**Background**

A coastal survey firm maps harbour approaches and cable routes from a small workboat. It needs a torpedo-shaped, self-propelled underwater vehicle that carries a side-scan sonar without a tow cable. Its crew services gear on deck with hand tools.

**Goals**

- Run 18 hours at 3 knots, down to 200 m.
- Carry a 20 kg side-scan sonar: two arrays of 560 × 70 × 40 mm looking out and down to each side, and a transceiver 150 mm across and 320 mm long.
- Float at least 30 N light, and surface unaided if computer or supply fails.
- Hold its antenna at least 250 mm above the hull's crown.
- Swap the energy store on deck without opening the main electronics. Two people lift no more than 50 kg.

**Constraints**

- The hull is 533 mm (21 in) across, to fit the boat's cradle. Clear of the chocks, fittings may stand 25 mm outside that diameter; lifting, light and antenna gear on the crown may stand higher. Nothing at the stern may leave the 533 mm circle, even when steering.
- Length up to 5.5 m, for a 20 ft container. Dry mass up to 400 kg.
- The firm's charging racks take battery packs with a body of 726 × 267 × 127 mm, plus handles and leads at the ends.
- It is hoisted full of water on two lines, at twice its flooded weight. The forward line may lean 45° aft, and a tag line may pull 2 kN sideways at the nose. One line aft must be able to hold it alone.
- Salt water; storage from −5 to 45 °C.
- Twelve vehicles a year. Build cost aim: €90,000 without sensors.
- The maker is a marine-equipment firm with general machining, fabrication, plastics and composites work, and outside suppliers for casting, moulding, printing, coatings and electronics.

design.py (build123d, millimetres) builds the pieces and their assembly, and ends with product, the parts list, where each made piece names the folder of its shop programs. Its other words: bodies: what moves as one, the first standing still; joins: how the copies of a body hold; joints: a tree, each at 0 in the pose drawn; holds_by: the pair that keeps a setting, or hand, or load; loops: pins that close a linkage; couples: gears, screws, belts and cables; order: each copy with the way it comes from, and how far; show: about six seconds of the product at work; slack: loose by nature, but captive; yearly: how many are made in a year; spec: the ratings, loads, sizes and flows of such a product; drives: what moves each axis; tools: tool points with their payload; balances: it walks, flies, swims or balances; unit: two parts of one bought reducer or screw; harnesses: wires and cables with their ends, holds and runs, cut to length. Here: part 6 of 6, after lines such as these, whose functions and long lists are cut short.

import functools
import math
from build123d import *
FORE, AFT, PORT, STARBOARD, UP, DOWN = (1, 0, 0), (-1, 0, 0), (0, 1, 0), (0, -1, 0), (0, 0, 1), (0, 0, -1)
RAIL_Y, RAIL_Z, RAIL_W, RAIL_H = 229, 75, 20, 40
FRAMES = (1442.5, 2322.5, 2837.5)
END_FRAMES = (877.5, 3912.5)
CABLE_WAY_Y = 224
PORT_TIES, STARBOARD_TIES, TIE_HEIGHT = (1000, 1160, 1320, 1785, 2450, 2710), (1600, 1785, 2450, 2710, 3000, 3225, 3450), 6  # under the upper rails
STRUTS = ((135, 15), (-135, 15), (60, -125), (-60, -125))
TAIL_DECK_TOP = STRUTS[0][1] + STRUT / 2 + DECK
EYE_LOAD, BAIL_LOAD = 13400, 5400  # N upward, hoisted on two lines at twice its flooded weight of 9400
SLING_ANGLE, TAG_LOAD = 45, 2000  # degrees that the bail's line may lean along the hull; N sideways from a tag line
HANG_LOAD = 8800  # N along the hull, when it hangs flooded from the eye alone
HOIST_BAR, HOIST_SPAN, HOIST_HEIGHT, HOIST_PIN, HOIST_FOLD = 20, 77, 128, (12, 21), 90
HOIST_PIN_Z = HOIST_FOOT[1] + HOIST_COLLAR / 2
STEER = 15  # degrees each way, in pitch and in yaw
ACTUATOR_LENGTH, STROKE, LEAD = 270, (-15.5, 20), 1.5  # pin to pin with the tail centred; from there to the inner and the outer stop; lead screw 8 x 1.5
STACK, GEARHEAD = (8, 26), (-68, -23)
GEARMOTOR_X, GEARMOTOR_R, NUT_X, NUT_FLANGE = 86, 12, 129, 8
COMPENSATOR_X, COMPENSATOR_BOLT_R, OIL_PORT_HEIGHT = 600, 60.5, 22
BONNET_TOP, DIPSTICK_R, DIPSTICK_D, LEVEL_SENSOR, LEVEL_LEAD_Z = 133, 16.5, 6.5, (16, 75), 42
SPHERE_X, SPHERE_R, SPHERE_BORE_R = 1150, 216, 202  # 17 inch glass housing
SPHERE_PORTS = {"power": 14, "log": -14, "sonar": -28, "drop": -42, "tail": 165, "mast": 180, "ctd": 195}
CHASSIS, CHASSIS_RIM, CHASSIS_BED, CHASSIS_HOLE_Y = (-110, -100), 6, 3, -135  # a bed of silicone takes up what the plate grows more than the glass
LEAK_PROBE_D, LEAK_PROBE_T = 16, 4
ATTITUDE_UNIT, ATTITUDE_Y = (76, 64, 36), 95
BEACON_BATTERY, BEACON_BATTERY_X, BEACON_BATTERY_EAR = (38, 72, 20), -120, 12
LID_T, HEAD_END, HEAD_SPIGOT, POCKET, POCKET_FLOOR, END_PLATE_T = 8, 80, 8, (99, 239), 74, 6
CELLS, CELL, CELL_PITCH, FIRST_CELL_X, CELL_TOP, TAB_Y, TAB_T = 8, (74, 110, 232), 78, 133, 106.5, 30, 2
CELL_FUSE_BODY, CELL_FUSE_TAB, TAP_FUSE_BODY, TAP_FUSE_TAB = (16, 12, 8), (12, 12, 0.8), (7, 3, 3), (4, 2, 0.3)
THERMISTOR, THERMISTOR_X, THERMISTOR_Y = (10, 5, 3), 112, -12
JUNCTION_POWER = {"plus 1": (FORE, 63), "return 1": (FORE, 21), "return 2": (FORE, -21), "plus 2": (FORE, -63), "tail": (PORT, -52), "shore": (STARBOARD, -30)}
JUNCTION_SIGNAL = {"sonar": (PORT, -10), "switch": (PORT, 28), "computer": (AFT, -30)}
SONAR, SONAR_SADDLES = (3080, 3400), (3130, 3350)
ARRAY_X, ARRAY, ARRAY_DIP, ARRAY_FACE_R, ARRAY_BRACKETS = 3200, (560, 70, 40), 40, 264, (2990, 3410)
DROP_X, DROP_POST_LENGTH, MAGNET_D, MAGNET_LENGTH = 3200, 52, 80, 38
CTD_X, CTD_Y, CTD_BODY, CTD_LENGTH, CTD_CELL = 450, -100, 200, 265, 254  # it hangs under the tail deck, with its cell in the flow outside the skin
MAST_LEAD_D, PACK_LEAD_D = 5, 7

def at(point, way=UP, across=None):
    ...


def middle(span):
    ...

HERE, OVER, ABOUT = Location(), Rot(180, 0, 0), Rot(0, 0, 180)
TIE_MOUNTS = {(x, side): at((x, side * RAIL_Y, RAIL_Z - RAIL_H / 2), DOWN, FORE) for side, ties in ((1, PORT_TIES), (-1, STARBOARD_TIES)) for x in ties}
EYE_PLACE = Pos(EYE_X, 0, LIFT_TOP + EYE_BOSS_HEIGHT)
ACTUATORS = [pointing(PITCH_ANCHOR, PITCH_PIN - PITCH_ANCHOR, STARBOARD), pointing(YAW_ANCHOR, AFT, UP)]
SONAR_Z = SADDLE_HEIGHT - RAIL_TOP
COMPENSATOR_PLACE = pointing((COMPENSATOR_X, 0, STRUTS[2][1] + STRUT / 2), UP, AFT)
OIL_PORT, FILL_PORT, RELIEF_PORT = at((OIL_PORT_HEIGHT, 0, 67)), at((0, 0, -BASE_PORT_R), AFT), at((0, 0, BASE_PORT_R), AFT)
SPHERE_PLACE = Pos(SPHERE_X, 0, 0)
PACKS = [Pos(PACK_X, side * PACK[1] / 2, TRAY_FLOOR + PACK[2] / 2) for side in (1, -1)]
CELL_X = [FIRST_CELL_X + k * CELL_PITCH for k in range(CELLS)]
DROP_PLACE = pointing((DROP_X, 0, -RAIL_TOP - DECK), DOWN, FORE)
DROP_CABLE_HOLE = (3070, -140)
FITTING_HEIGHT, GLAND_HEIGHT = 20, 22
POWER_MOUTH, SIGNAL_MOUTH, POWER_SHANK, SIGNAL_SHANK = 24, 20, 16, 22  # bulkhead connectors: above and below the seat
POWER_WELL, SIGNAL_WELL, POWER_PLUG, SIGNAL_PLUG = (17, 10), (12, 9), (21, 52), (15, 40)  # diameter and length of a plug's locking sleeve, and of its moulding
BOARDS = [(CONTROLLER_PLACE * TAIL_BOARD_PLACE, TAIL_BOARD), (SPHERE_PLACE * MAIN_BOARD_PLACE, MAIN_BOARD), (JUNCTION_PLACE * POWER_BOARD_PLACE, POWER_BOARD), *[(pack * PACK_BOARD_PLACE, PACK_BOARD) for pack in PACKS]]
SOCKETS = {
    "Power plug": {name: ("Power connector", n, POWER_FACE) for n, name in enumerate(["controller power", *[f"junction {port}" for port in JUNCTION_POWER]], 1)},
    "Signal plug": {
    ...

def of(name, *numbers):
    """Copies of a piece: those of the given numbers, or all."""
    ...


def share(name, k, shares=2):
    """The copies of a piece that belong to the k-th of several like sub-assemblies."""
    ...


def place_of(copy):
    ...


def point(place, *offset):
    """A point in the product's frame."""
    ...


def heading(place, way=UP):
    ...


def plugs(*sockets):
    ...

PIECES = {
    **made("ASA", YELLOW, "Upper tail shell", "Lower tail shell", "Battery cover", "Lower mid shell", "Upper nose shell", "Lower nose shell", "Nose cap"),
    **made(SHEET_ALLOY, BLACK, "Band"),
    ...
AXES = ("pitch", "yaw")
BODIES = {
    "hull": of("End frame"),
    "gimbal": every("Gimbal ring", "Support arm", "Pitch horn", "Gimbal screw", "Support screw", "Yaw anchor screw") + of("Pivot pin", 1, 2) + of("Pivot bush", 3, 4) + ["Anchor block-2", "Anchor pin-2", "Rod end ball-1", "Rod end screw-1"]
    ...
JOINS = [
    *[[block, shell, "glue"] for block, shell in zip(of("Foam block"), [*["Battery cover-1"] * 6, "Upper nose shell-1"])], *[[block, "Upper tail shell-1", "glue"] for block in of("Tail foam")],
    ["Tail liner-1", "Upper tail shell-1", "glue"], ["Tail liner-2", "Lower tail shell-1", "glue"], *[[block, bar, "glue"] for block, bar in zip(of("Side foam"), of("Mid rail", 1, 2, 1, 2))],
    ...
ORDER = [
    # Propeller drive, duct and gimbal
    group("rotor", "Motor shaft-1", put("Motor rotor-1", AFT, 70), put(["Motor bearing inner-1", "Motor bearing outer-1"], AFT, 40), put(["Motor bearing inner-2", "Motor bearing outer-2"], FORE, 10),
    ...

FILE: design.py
# ======================================================================================================
# Wiring
#
# Rails, all 30 V: 8 blocks in series (140 Ah) > a time-lag 25 A fuse on their plus terminal > CELLS > the battery board's switch and quick 25 A fuse > PACK > another 25 A fuse > BUS on the power board;
#   BUS > a 25 A fuse and the drive switch > TAIL; BUS > SONAR (3 A) and COMPUTER (3 A); SHORE charges BUS through a 25 A fuse and a diode. The boards make their own 12, 5 and 3.3 V.
#   Behind a 25 A fuse lie AWG12 PTFE wire (28 A) and 6 mm2 cable (30 A). The packs share the 22 A of full thrust; one alone bears it.
#   A short outside the pack blows the quick fuse, which can be changed. Each cell tap (AWG26, 3.3 A) starts at a 1 A fuse on its terminal, and the battery board's own supply has a 0.5 A fuse.
#   COMPUTER > a resettable 0.5 A fuse each > LOG_FEED, MAST_FEED and CTD_FEED, so a flooded sensor or cable takes nothing else with it.
#   STANDBY (the 12 V beacon battery, 18 Wh) also feeds MAST_FEED, through a diode. Without the computer the antenna sends its position by itself, for some ten days; on deck the computer puts it to sleep first.
# Thruster motor (18 A) and its Hall sensors: the tail board's three-phase bridge, through the oil-filled thruster tube.
# Pitch and yaw gear motors (24 V by pulse width, 1.25 A at most) and their position probes: the tail board's two H bridges, through the two actuator tubes. The screws lock themselves, so there are no brakes.
# Oil level sensor: an analogue input of the tail board, and 3.3 V through a limiting resistor, by its own lead. The dive is ended when a quarter of the reserve is left.
# Tail board, battery boards and sonar: RS-485 from the main board. Log, CTD, antenna and attitude unit: RS-232 and supply from the main board.
# The survey is read out by 100 Mbit/s Ethernet: main board > computer feed > junction box > shore socket.
# Drop weight: a pulse from the main board's reserve capacitors frees it some 10 s after the computer's heartbeat ends, on purpose or not; a reset is shorter.
#   The depth switch lies in series, so it cannot fall in air; its sealed reference does not feel the sphere's vacuum.
# Stop: the main switch has two contacts. RUN closes the drive switch, whether packs or shore feed the bus; ENABLE closes the packs' switches. Both act without firmware.
#   Off: both open. Charge: ENABLE alone. Run: both.

ETHERNET = [("NET_TX_P", "white-orange", 0.02), ("NET_TX_N", "orange", 0.02), ("NET_RX_P", "white-green", 0.02), ("NET_RX_N", "green", 0.02)]
LINES = {  # net, colour and amps, pin by pin
    "tail": [("GND", "black", 19), ("TAIL", "red", 19)],
    "shore": [("GND", "black", 20), ("SHORE", "red", 20), *ETHERNET],
    "sonar": [("SONAR", "red", 2), ("GND", "black", 2)],
    "switch": [("ENABLE", "orange", 0.01), ("GND", "black", 0.01), ("RUN", "yellow", 0.01)],
    "computer": [("COMPUTER", "red", 1), ("GND", "black", 1), ("PACK_A", "white", 0.05), ("PACK_B", "blue", 0.05), *ETHERNET],
    "pack control": [("PACK_A", "white", 0.05), ("PACK_B", "blue", 0.05), ("ENABLE", "orange", 0.01)],
    "drop": [("RESERVE", "red", 0.5), ("MAGNET", "black", 0.5)],
    "depth": [("MAGNET", "brown", 0.5), ("ARMED", "grey", 0.5)],
    "leak": [("LEAK", "white", 0.01), ("GND", "black", 0.01)],
    **{f"{bus.lower()} data": [(f"{bus}_A", "white", 0.05), (f"{bus}_B", "blue", 0.05), ("GND", "black", 0.05)] for bus in ("TAIL", "SONAR")},
    **{port.lower(): [(rail, "red", 0.3), ("GND", "black", 0.3), (f"{port}_OUT", "white", 0.01), (f"{port}_IN", "green", 0.01)]
       for port, rail in (("LOG", "LOG_FEED"), ("MAST", "MAST_FEED"), ("CTD", "CTD_FEED"), ("ATTITUDE", "+5V"))},
    "array": [("PING", "white", 0.5), ("PING_RETURN", "black", 0.5)],
    "beacon": [("STANDBY", "red", 0.3), ("GND", "black", 0.3)],
    "level": [("LEVEL_FEED", "orange", 0.02), ("GND", "black", 0.02), ("LEVEL", "white", 0.01)],
}
# The eight contacts of a wet signal plug mean the same everywhere, so a plug in the wrong socket does no harm:
# 1 supply, 2 ground, 3 and 4 RS-232, the packs' line or the oil level sensor, 5 and 6 other low-voltage signals, 7 and 8 the release coil (or, with 5 and 6, Ethernet, behind its transformers)
CONTACTS = {"tail data": (5, 6, 2), "sonar data": (5, 6, 2), "switch": (5, 2, 6), "level": (3, 2, 4), "drop": (7, 8)}
JUNCTION_CONNECTORS = {**dict(zip(JUNCTION_POWER, of("Power connector")[1:])), **dict(zip(JUNCTION_SIGNAL, of("Signal connector")[1:]))}
SPHERE_CONNECTORS = dict(zip(SPHERE_PORTS, of("Signal connector")[1 + len(JUNCTION_SIGNAL):]))
POWER_CABLE, PAIR_CABLE, DATA_CABLE = ("2x6 PUR cable", 11.5), ("2x0.5 PUR cable", 5), ("4x0.25 screened PUR cable", MAST_LEAD_D)
SWITCH_CABLE, FEED_CABLE, SHORE_CABLE = ("3x0.5 PUR cable", 5.1), ("8x0.25 screened twisted-pair PUR cable", 6.5), ("6x0.25 twisted-pair PUR hybrid cable", 12)


def end_on(copy, by, place, **more):
    """A wire's or cable's end on a copy. place: in the copy's own frame, with z the way out."""
    place = place_of(copy) * place
    return {"on": copy, "by": by, "at": point(place), "out": heading(place), "row": heading(place, FORE), **more}

def plug(socket, keyed="numbered sleeve", **more):
    """The moulded plug in a wet socket, where its cable leaves it."""
    (drawn,) = plugs(socket)
    kind = drawn.rpartition("-")[0]
    piece, n, _ = SOCKETS[kind][socket]
    return {**end_on(drawn, "mould", Pos(0, 0, (POWER_PLUG if kind == "Power plug" else SIGNAL_PLUG)[1])), "on": f"{piece}-{n}", "drawn": drawn, "after": drawn, "keyed": keyed, **more}


def tails(copy):
    """The solder cups on a bulkhead connector's dry side."""
    shank, radius, count = (POWER_SHANK, 4, 6) if copy.startswith("Power") else (SIGNAL_SHANK, 2.5, 8)
    pins = {str(k + 1): point(place_of(copy) * Rot(0, 0, 360 * k / count), radius, 0, -shank) for k in range(count)}
    return end_on(copy, "solder", at((0, 0, -shank), DOWN), pins=pins)


def header(board, number, **more):
    return {"board": board, "ref": f"J{number}", **more}


def tie(copy, *spot):
    return {"tie": copy, "at": via(*spot), "along": FORE}


def mounts(side, *ties):
    """Ties on the mounts under a rail, each given as (station, the bundle's diameter) and named for its station."""
    return {f"tie {x}": {"tie": of("Tie mount")[list(TIE_MOUNTS).index((x, side))], "at": point(TIE_MOUNTS[x, side], 0, 0, TIE_HEIGHT + d / 2), "along": FORE} for x, d in ties}


def gland(copy, **more):
    return {"by": copy, "at": point(place_of(copy), 0, 0, 12), "along": heading(place_of(copy)), **more}


def via(*spot):
    return point(HERE, *spot)


def contacts(line, first=1):
    return CONTACTS.get(line, range(first, first + len(LINES[line])))


def wires(line, start, end, size, first_pin=1):
    return [[net, f"{start}.{contact}", f"{end}.{pin}", f"{size} PTFE {colour}", amps] for pin, (contact, (net, colour, amps)) in enumerate(zip(contacts(line, first_pin), LINES[line]), 1)]


def cable(line, kind, start="a", end="b"):
    cores = [[net, str(pin), str(pin), f"{colour} 6 mm2" if amps > 5 else colour, amps] for pin, (net, colour, amps) in zip(contacts(line), LINES[line])]
    return {"kind": kind[0], "d": kind[1], "from": start, "to": end, "cores": cores}


def pigtail(housing, line, start, socket, free, after):
    """Loose wires inside a housing, from a connector to its board."""
    return {"name": f"{housing} {line} pigtail", "after": after, "ends": {"a": start, "b": socket}, "runs": [{"via": ["a", free, "b"], "cover": "twisted"} if len(LINES[line]) > 2 else ["a", free, "b"]],
            "wires": wires(line, "a", "b", "AWG12" if LINES[line][0][2] > 5 else "AWG24" if line in ("beacon", "level") else "AWG22")}


def wet_cable(name, line, kind, ends, run, after, **holds):
    """One jacketed cable through the flooded hull, from end a to end b."""
    return {"name": name, "after": after, "ends": dict(zip("ab", ends)), "holds": holds, "runs": [["a", *run, "b"]], "cables": [cable(line, kind)]}


def battery_harnesses(k):
    n, board, blocks, pack = k + 1, f"Battery board-{k + 1}", share("Cell block", k), PACKS[k]
    fitted, stacked, (plus_gland, return_gland) = share("Board screw", 3 + k, len(BOARDS))[-1], f"Cell thermistor-{n}", share("Battery gland", k)
    over_cells, before_board = CELL_TOP + 8, 24

    def through_window(y):
        return [point(pack, before_board, y, 80), point(pack, POCKET_FLOOR, y, over_cells), point(pack, CELL_X[0] - CELL[0] / 2, y, over_cells)]

    taps = [end_on(fuse, "solder", Pos(TAP_FUSE_BODY[0] + TAP_FUSE_TAB[0] - 1.5, 0, TAP_FUSE_TAB[2])) for fuse in share("Tap fuse", k)]
    along_cells = [[f"tape {m}", CELL_PITCH + 1, f"tape {m + 1}"] for m in range(CELLS - 1)]
    return [
        {"name": f"Cell leads {n}", "after": stacked,
         "ends": {"board": header(board, 1, after=fitted), "minus": end_on(blocks[0], "weld", at((-12, -TAB_Y, TAB_T), AFT)),
                  "plus": end_on(f"Cell fuse-{n}", "weld", at((CELL_FUSE_BODY[0] + CELL_FUSE_TAB[0], 2, CELL_FUSE_TAB[2]), (1, 0.5, 0.3)))},
         "holds": {f"tape {m}": {"by": "tape", "on": blocks[m], "at": point(pack, CELL_X[m], -47, CELL_TOP + 2), "along": FORE} for m in range(CELLS - 2)},
         "runs": [["board", 155, *through_window(-TAB_Y), "minus"], ["board", 175, *through_window(-38), "tape 0"], *along_cells[:-2], [f"tape {CELLS - 3}", 120, "plus"]],
         "wires": [["GND", "board.1", "minus.1", "AWG12 PTFE black", 22], ["CELLS", "board.2", "plus.1", "AWG12 PTFE red", 22]]},
        {"name": f"Cell taps {n}", "after": stacked, "ends": {"board": header(board, 2, after=fitted), **{f"tap {m}": tap for m, tap in enumerate(taps)}},
         "holds": {f"tape {m}": {"by": "tape", "on": block, "at": point(pack, x - 10, 0, CELL_TOP + 1.8), "along": FORE} for m, (block, x) in enumerate(zip(blocks, CELL_X))},
         "runs": [["board", 165, *through_window(10), "tape 0"], *along_cells, *[[f"tape {max(m - 1, 0)}", 62 if m % CELLS else 42, f"tap {m}"] for m in range(CELLS + 1)]],
         "wires": [[f"TAP_{m}", f"board.{m + 1}", f"tap {m}.1", f"AWG26 PTFE {colour}", 0.2] for m, colour in enumerate("black brown red orange yellow green blue violet grey".split())]},
        {"name": f"Thermistor lead {n}", "after": stacked, "ends": {"board": header(board, 3, after=fitted), "bead": end_on(stacked, "lead", at((-THERMISTOR[0] / 2, 0, THERMISTOR[2] / 2), AFT, PORT))},
         "runs": [["board", 150, *through_window(THERMISTOR_Y), "bead"]], "wires": [["CELL_HEAT", "board.1", "bead.1", "AWG26 PTFE white", 0.01], ["GND", "board.2", "bead.2", "AWG26 PTFE black", 0.01]]},
        {"name": f"Plus lead {n}", "after": fitted, "ends": {"board": header(board, 4), "box": plug(f"junction plus {n}", "red locking sleeve; it alone uses contact 5")},
         "holds": {"gland": gland(plus_gland, after=plus_gland)}, "runs": [["board", 77, "gland", 285, "box"]],
         "cables": [{"kind": "1x6 PUR cable", "d": PACK_LEAD_D, "from": "board", "to": "box", "cores": [[f"PACK>PACK_{n}", "1", "5", "red", 22]]}]},
        {"name": f"Return lead {n}", "after": fitted,
         "ends": {"board": header(board, 5), "control": header(board, 6, fitted_in_place=True), "jacket": {"on": return_gland, "by": "strip", "at": point(place_of(return_gland), 0, 0, -LID_T - 5), "along": FORE, "after": return_gland},
                  "box": plug(f"junction return {n}", "black locking sleeve")},
         "holds": {"gland": gland(return_gland, after=return_gland)}, "runs": [["board", 52, "jacket", 25, "gland", 300, "box"], ["control", 60, "jacket"]],
         "wires": [["RETURN", "jacket.1", "board.1", "6 mm2 PTFE black", 22], *wires("pack control", "jacket", "control", "0.25 mm2", 2)],
         "cables": [{"kind": "4x0.25 PUR hybrid cable", "d": PACK_LEAD_D, "from": "jacket", "to": "box",
                     "cores": [["RETURN", "1", "1", "black 6 mm2", 22], *[[net, str(pin), str(pin), colour, amps] for pin, (net, colour, amps) in enumerate(LINES["pack control"], 2)]]}]},
        {"name": f"Junction pack {n} pigtail", "after": JUNCTION_CONNECTORS["computer"],
         "ends": {"plus": tails(JUNCTION_CONNECTORS[f"plus {n}"]), "return": tails(JUNCTION_CONNECTORS[f"return {n}"]), "board": header("Power board-1", n), "control": header("Power board-1", 6 + n)},
         "runs": [["plus", 65, "board"], ["board", 63, "return"], {"via": ["return", 60, "control"], "cover": "twisted"}],
         "wires": [[f"PACK_{n}", "plus.5", "board.2", "AWG12 PTFE red", 22], ["RETURN>GND", "return.1", "board.1", "AWG12 PTFE black", 22], *wires("pack control", "return", "control", "AWG22", 2)]},
    ]


def actuator_tube(k, motor, probe, tube, inside):
    """Lengths and ways: of the motor's and the probe's wires in the actuator, of the oil-filled tube, and of its wires in the controller."""
    n, axis = k + 1, AXES[k].upper()
    return {"name": f"{AXES[k].title()} tube", "after": "Controller can-1",
            "ends": {"board": header("Tail board-1", 3 + n, fitted_in_place=True, keyed="numbered sleeve"), "motor": end_on(f"Gearmotor-{n}", "solder", at((32.5, -1, 0), STARBOARD, UP), pitch=14, after=f"Tube fitting-{n}"),
                     "probe": end_on(f"Position probe-{n}", "lead", OVER, pitch=0.9)},
            "holds": {"actuator": gland(f"Tube fitting-{n}"), "can": gland(f"Tube fitting-{n + 2}")},
            "runs": [["motor", *motor, "actuator"], ["probe", probe, "actuator"], {"via": ["actuator", *tube, "can"], "cover": "conduit 4"}, ["can", inside, "board"]],
            "wires": [[f"{axis}_1", "board.1", "motor.1", "AWG22 PTFE red", 1.25], [f"{axis}_2", "board.2", "motor.2", "AWG22 PTFE blue", 1.25], ["+3V3", "board.3", "probe.1", "AWG26 PTFE orange", 0.02],
                      ["GND", "board.4", "probe.2", "AWG26 PTFE black", 0.02], [f"{axis}_POSITION", "board.5", "probe.3", "AWG26 PTFE white", 0.01]]}


TAIL_CLOSED, TRUNK_D = "Junction bolt-4", 10.4
STATOR_LEADS = [point(Rot(angle, 0, 0), STACK[1] + 6.2, 29, 0) for angle in (35, 40, 45, 49, 51, 53, 55, 57)]
LEAK_LEAD_SEAT = SPHERE_PLACE * Rot(-30, 0, 0) * Pos(0, 0, 1.5 - SPHERE_BORE_R)
HARNESSES = [
    *battery_harnesses(0), *battery_harnesses(1),
    *[pigtail("Junction", line, tails(JUNCTION_CONNECTORS[line]), header("Power board-1", number), free, JUNCTION_CONNECTORS["computer"])
      for line, number, free in (("tail", 3, 44), ("sonar", 5, 45), ("switch", 9, 40))],
    {"name": "Junction shore and computer pigtail", "after": JUNCTION_CONNECTORS["computer"],
     "ends": {"shore": tails(JUNCTION_CONNECTORS["shore"]), "computer": tails(JUNCTION_CONNECTORS["computer"]), "charge": header("Power board-1", 4), "feed": header("Power board-1", 6)},
     "runs": [["shore", 54, "charge"], {"via": ["shore", 85, "computer"], "cover": "twisted"}, {"via": ["computer", 50, "feed"], "cover": "twisted"}],
     "wires": [*wires("shore", "shore", "charge", "AWG12")[:2], *wires("computer", "computer", "feed", "AWG22")[:4],
               *[[net, f"shore.{3 + k}", f"computer.{5 + k}", f"AWG24 PTFE {colour}", amps] for k, (net, colour, amps) in enumerate(ETHERNET)]]},
    *[pigtail("Sphere", line, tails(SPHERE_CONNECTORS[port]), header("Main board-1", number, keyed="numbered sleeve"), free, "Main board-1")
      for line, port, number, free in (("computer", "power", 1, 150), ("log", "log", 2, 145), ("mast", "mast", 3, 150), ("ctd", "ctd", 4, 140), ("tail data", "tail", 6, 145), ("sonar data", "sonar", 7, 130), ("drop", "drop", 8, 110))],
    pigtail("Sphere", "attitude", end_on("Attitude unit-1", "lead", at((0, -ATTITUDE_UNIT[1] / 2, 30), STARBOARD, FORE)), header("Main board-1", 5, keyed="numbered sleeve"), 95, "Main board-1"),
    pigtail("Sphere", "depth", end_on("Depth switch-1", "lead", at((0, 0, -SIGNAL_SHANK), DOWN)), header("Main board-1", 10, keyed="numbered sleeve"), 125, "Main board-1"),
    pigtail("Sphere", "beacon", end_on("Beacon battery-1", "lead", at((12, BEACON_BATTERY[1] / 2, 14), PORT, FORE)), header("Main board-1", 12), 120, "Main board-1"),
    {"name": "Leak probe lead", "after": "Chassis plate-1", "wires": wires("leak", "a", "b", "AWG26"),
     "ends": {"a": end_on("Leak probe-1", "lead", at((0, -LEAK_PROBE_D / 2, LEAK_PROBE_T - 1), STARBOARD, FORE)), "b": header("Main board-1", 11, keyed="numbered sleeve", after="Main board-1")},
     "holds": {"glue": {"by": "glue", "on": "Lower hemisphere-1", "at": point(LEAK_LEAD_SEAT), "along": heading(LEAK_LEAD_SEAT, STARBOARD)}},
     "runs": [["a", 105, "glue", 155, point(SPHERE_PLACE, 0, CHASSIS_HOLE_Y, middle(CHASSIS)), "b"]]},
    *[pigtail("Controller", line, tails(connector), header("Tail board-1", number), free, "@controller")
      for line, connector, number, free in (("tail", "Power connector-1", 1, 200), ("tail data", "Signal connector-1", 6, 200), ("level", of("Signal connector")[-1], 7, 200))],
    {"name": "Thruster tube", "after": "Controller can-1",
     "ends": {"phases": header("Tail board-1", 2, fitted_in_place=True), "sensors": header("Tail board-1", 3, fitted_in_place=True),
              "stator": {"on": "Motor stator-1", "by": "lead", "at": STATOR_LEADS[2], "out": FORE, "pins": {str(pin): spot for pin, spot in enumerate(STATOR_LEADS, 1)}}},
     "holds": {"motor": gland("Large tube fitting-1"), "can": gland("Large tube fitting-2")},
     "runs": [["stator", 48, "motor"], {"via": ["motor", 290, via(190, 80, 35), "can"], "cover": "conduit 7"}, ["can", 115, "phases"], ["can", 75, "sensors"]],
     "wires": [*[[net, f"phases.{pin}", f"stator.{k + 1}", f"AWG14 PTFE flex {colour}", 15] for k, (net, pin, colour) in enumerate((("U", 3, "red"), ("V", 1, "yellow"), ("W", 4, "blue")))],
               *[[net, f"sensors.{pin}", f"stator.{pin + 3}", f"AWG26 PTFE {colour}", 0.02] for pin, (net, colour) in enumerate((("+12V", "orange"), ("GND", "black"), ("HALL_1", "white"), ("HALL_2", "green"), ("HALL_3", "violet")), 1)]]},
    actuator_tube(0, [45], 65, [200, via(255, 0, 50)], 80),
    actuator_tube(1, [80, point(ACTUATORS[1], 33, -16, 0), point(ACTUATORS[1], 50, -18, 0)], 38, [230, via(215, 35, 45), via(200, 35, 85), via(250, 44, 105)], 75),
    {"name": "Oil hose", "after": "@controller", "ends": {name: end_on(f"Tube fitting-{n}", "fitting", Pos(0, 0, FITTING_HEIGHT)) for name, n in (("a", 5), ("b", 6))},
     "runs": [["a", 375, via(272, 48, 30), via(290, 42, -35), via(400, 15, -85), "b"]], "cables": [{"kind": "PU hose 6x4", "d": 6, "from": "a", "to": "b"}]},
    wet_cable("Tail power", "tail", POWER_CABLE, (plug("junction tail"), plug("controller power")), [365, via(1590, 215, -25), via(FRAMES[0], CABLE_WAY_Y, 20), "tie 1320", 162, "tie 1160", 162, "tie 1000", 305, via(END_FRAMES[0], 215, 25), "strut", 190],
              TAIL_CLOSED, **mounts(1, *[(x, POWER_CABLE[1]) for x in PORT_TIES[:3]]), strut=tie("Tail strut-1", 730, STRUTS[0][0], TAIL_DECK_TOP)),
    wet_cable("Tail data", "tail data", DATA_CABLE, (plug("sphere tail"), plug("controller data")), [150, "strut", 305, via(700, 30, 80)], TAIL_CLOSED, strut=tie("Tail strut-1", 790, STRUTS[0][0] - 12.6, STRUTS[0][1])),
    wet_cable("Level sensor lead", "level", SWITCH_CABLE, (plug("controller level"), end_on("Level sensor-1", "lead", at((LEVEL_SENSOR[0] / 2, 0, LEVEL_LEAD_Z), FORE))), [165, via(645, -5, 90)], TAIL_CLOSED),
    wet_cable("CTD cable", "ctd", DATA_CABLE, (plug("sphere ctd"), plug("ctd")), [165, "strut", 380, via(510, CTD_Y, 125)], TAIL_CLOSED, strut=tie("Tail strut-2", 770, STRUTS[1][0] + 12.6, STRUTS[1][1])),
    wet_cable("Mast cable", "mast", DATA_CABLE, (plug("sphere mast", fitted_in_place=True), end_on("Antenna-1", "lead", OVER)), [410, via(690, -10, 130), "gland", 360], "Antenna-1", gland=gland("Mast gland-1")),
    wet_cable("Computer feed", "computer", FEED_CABLE, (plug("junction computer"), plug("sphere power")), [170], TAIL_CLOSED),
    wet_cable("Switch lead", "switch", SWITCH_CABLE, (plug("junction switch"), end_on("Main switch-1", "lead", at((0, 0, -40), DOWN))), [150, "tie 1785", 280], "@band", **mounts(1, (PORT_TIES[3], SWITCH_CABLE[1]))),
    wet_cable("Shore lead", "shore", SHORE_CABLE, (plug("junction shore"), end_on("Shore socket-1", "lead", at((0, 0, -44), DOWN))), [435, via(1710, -205, -25), via(1880, -110, 80)], "@band"),
    *[wet_cable(f"{name.title()} array lead", "array", ("2x0.34 screened PUR cable", 5), (plug(f"bottle {name}"), end_on(array, "lead", at((ARRAY[0] / 2, 0, -ARRAY[2] / 2), FORE))),
                [280, via(3530, side * 110, -85)], "Array screw-8") for name, side, array in zip(("port", "starboard"), (1, -1), of("Sonar array"))],
    # What crosses the band ends at the mid-body's two posts, under the battery cover; what crosses the nose joint ends at the log
    wet_cable("Sonar feed", "sonar", PAIR_CABLE, (plug("junction sonar"), plug("aft sonar power")), [450, via(1730, 200, -40)], "@mid-body"),
    wet_cable("Sonar power", "sonar", PAIR_CABLE, (plug("fore sonar power"), plug("bottle power")),
              [255, via(FRAMES[1], RAIL_Y, 32), "tie 2450", 262, "tie 2710", 410, via(FRAMES[2], CABLE_WAY_Y, 20), via(2935, 140, -5)], "Array screw-8", **mounts(1, *[(x, PAIR_CABLE[1]) for x in PORT_TIES[4:]])),
    {"name": "Tail trunk", "after": "@mid-body", "ends": {socket: plug(socket) for line in ("log", "sonar", "drop") for socket in (f"sphere {line}", f"aft {line}")},
     "holds": mounts(-1, *[(x, TRUNK_D) for x in STARBOARD_TIES[:2]]),
     "runs": [["sphere log", 300, "tie 1600"], ["sphere sonar", 280, "tie 1600"], ["sphere drop", 295, via(FRAMES[0], -CABLE_WAY_Y, -20), "tie 1600"], {"via": ["tie 1600", 187, "tie 1785"], "cover": "ties"},
              ["tie 1785", 310, "aft log"], ["tie 1785", 315, "aft sonar"], ["tie 1785", 325, "aft drop"]],
     "cables": [cable("log", DATA_CABLE, "sphere log", "aft log"), cable("sonar data", DATA_CABLE, "sphere sonar", "aft sonar"), cable("drop", PAIR_CABLE, "sphere drop", "aft drop")]},
    {"name": "Forward trunk", "after": "Array screw-8",
     "ends": {**{socket: plug(socket) for socket in ("fore log", "fore sonar", "fore drop", "log", "bottle data")},
              "magnet": {"on": "Release magnet-1", "by": "lead", "at": point(DROP_PLACE, DROP_POST_LENGTH + 12, 0, -MAGNET_D / 2), "out": AFT}},
     "holds": mounts(-1, *[(x, TRUNK_D if x < FRAMES[2] else DATA_CABLE[1]) for x in STARBOARD_TIES[2:]]),
     "runs": [["fore log", 255, via(FRAMES[1], -RAIL_Y, 32), "tie 2450"], ["fore sonar", 260, "tie 2450"], ["fore drop", 270, "tie 2450"], {"via": ["tie 2450", 262, "tie 2710"], "cover": "ties"},
              ["tie 2710", 296, via(FRAMES[2], -RAIL_Y, 32), "tie 3000", 227, "tie 3225", 227, "tie 3450", 300, "log"], ["tie 2710", 410, via(FRAMES[2], -CABLE_WAY_Y, 15), via(2935, -140, -5), "bottle data"],
              ["tie 2710", 615, via(FRAMES[2], -CABLE_WAY_Y, 0), via(2940, -160, -50), via(3030, -115, -65), via(DROP_CABLE_HOLE[0], -115, -98), via(3090, -50, -155), "magnet"]],
     "cables": [cable("log", DATA_CABLE, "fore log", "log"), cable("sonar data", DATA_CABLE, "fore sonar", "bottle data"), cable("drop", PAIR_CABLE, "fore drop", "magnet")]},
]
CENTRE = point(HERE)

product = {
    "name": "21-inch survey AUV with a gimballed ducted thruster",
    "yearly": 12,
    "pieces": PIECES,
    "bodies": BODIES,
    "joins": JOINS,
    "joints": [
        {"name": "pitch", "type": "hinge", "on": "hull", "moves": "gimbal", "at": CENTRE, "axis": PORT, "range": [-STEER, STEER]},
        {"name": "yaw", "type": "hinge", "on": "gimbal", "moves": "thruster", "at": CENTRE, "axis": UP, "range": [-STEER, STEER]},
        {"name": "propeller", "type": "hinge", "on": "thruster", "moves": "propeller", "at": CENTRE, "axis": FORE},
        {"name": "motor", "type": "hinge", "on": "thruster", "moves": "rotor", "at": CENTRE, "axis": FORE},
        *[joint for axis, base, place in zip(AXES, ("hull", "gimbal"), ACTUATORS) for joint in (
            {"name": f"{axis} anchor", "type": "hinge", "on": base, "moves": f"{axis} actuator", "at": point(place), "axis": heading(place)},
            {"name": f"{axis} stroke", "type": "slide", "on": f"{axis} actuator", "moves": f"{axis} rod", "at": point(place, NUT_X, 0, 0), "axis": heading(place, FORE), "range": list(STROKE)},
            {"name": f"{axis} screw", "type": "hinge", "on": f"{axis} actuator", "moves": f"{axis} spindle", "at": point(place, 102, 0, 0), "axis": heading(place, FORE)})],
        {"name": "eye swivel", "type": "hinge", "on": "hull", "moves": "eye collar", "at": point(EYE_PLACE, 0, 0, HOIST_PIN_Z), "axis": UP, "holds_by": "load"},
        {"name": "eye fold", "type": "hinge", "on": "eye collar", "moves": "eye bail", "at": point(EYE_PLACE, 0, 0, HOIST_PIN_Z), "axis": FORE, "range": [-HOIST_FOLD, HOIST_FOLD], "slack": True, "holds_by": "load"},
    ],
    "loops": [{"between": [f"{axis} rod", body], "at": point(place, ACTUATOR_LENGTH, 0, 0), "axis": heading(place)} for axis, body, place in zip(AXES, ("gimbal", "thruster"), ACTUATORS)],
    "couples": [
        {"follows": "motor", "drive": "propeller", "ratio": 10, "between": ["Gearhead pinion-1", "Gearhead carrier-1"], "unit": True},
        *[{"follows": f"{axis} screw", "drive": f"{axis} stroke", "ratio": -360 / LEAD, "between": [f"Lead screw-{n}", f"Drive nut-{n}"]} for n, axis in enumerate(AXES, 1)],
    ],
    "drives": [
        *[{"joint": axis, "by": [f"Gearmotor-{n}", f"Gearmotor shaft-{n}"], "rated": 13, "peak": 20, "speed": 9} for n, axis in enumerate(AXES, 1)],
        # 1.25 N m through 10:1 at 90%; the controller holds the peak to the gearhead's rating
        {"joint": "propeller", "by": ["Motor stator-1", "Motor rotor-1"], "rated": 11, "peak": 14.7, "speed": 2400},
    ],
    "tools": [{"on": "Payload deck-1", "at": point(HERE, middle(SONAR), 0, SONAR_Z), "payload_kg": 20}],
    "balances": True,  # it swims; on deck it lies in the boat's cradle
    "order": ORDER,
    "harnesses": HARNESSES,
    "show": [
        {"move": {"propeller": 540}, "seconds": 1, "steady": True},
        {"move": {"propeller": 1260, "yaw": STEER}, "seconds": 1.7, "steady": True},
        {"move": {"propeller": 1980, "yaw": 0, "pitch": STEER}, "seconds": 1.7, "steady": True},
        {"move": {"propeller": 2700, "yaw": -STEER, "pitch": 0}, "seconds": 1.7, "steady": True},
        {"move": {"propeller": 3420, "yaw": 0, "pitch": -STEER}, "seconds": 1.7, "steady": True},
    ],
    "spec": {"size": [4930, None, None], "grams": 350000, "volts": 30, "watts": 390, "run_hours": 18,
             "loads": [{"on": "Lift eye-1", "newtons": EYE_LOAD, "way": UP}, {"on": "Nose bail-1", "newtons": BAIL_LOAD, "way": UP}, {"on": "Lift eye-1", "newtons": HANG_LOAD, "way": AFT},
                       {"on": "Nose bail-1", "newtons": round(BAIL_LOAD / math.cos(math.radians(SLING_ANGLE))), "way": heading(Rot(0, -SLING_ANGLE, 0))}, {"on": "Nose bail-1", "newtons": TAG_LOAD, "way": STARBOARD}],
             "flows": [{"of": "oil", "bar": 0.34, "in": point(COMPENSATOR_PLACE, OIL_PORT_HEIGHT, 0, 40), "out": point(COMPENSATOR_PLACE * OIL_PORT, 0, 0, FITTING_HEIGHT - 1), "bore": 4}]},
}
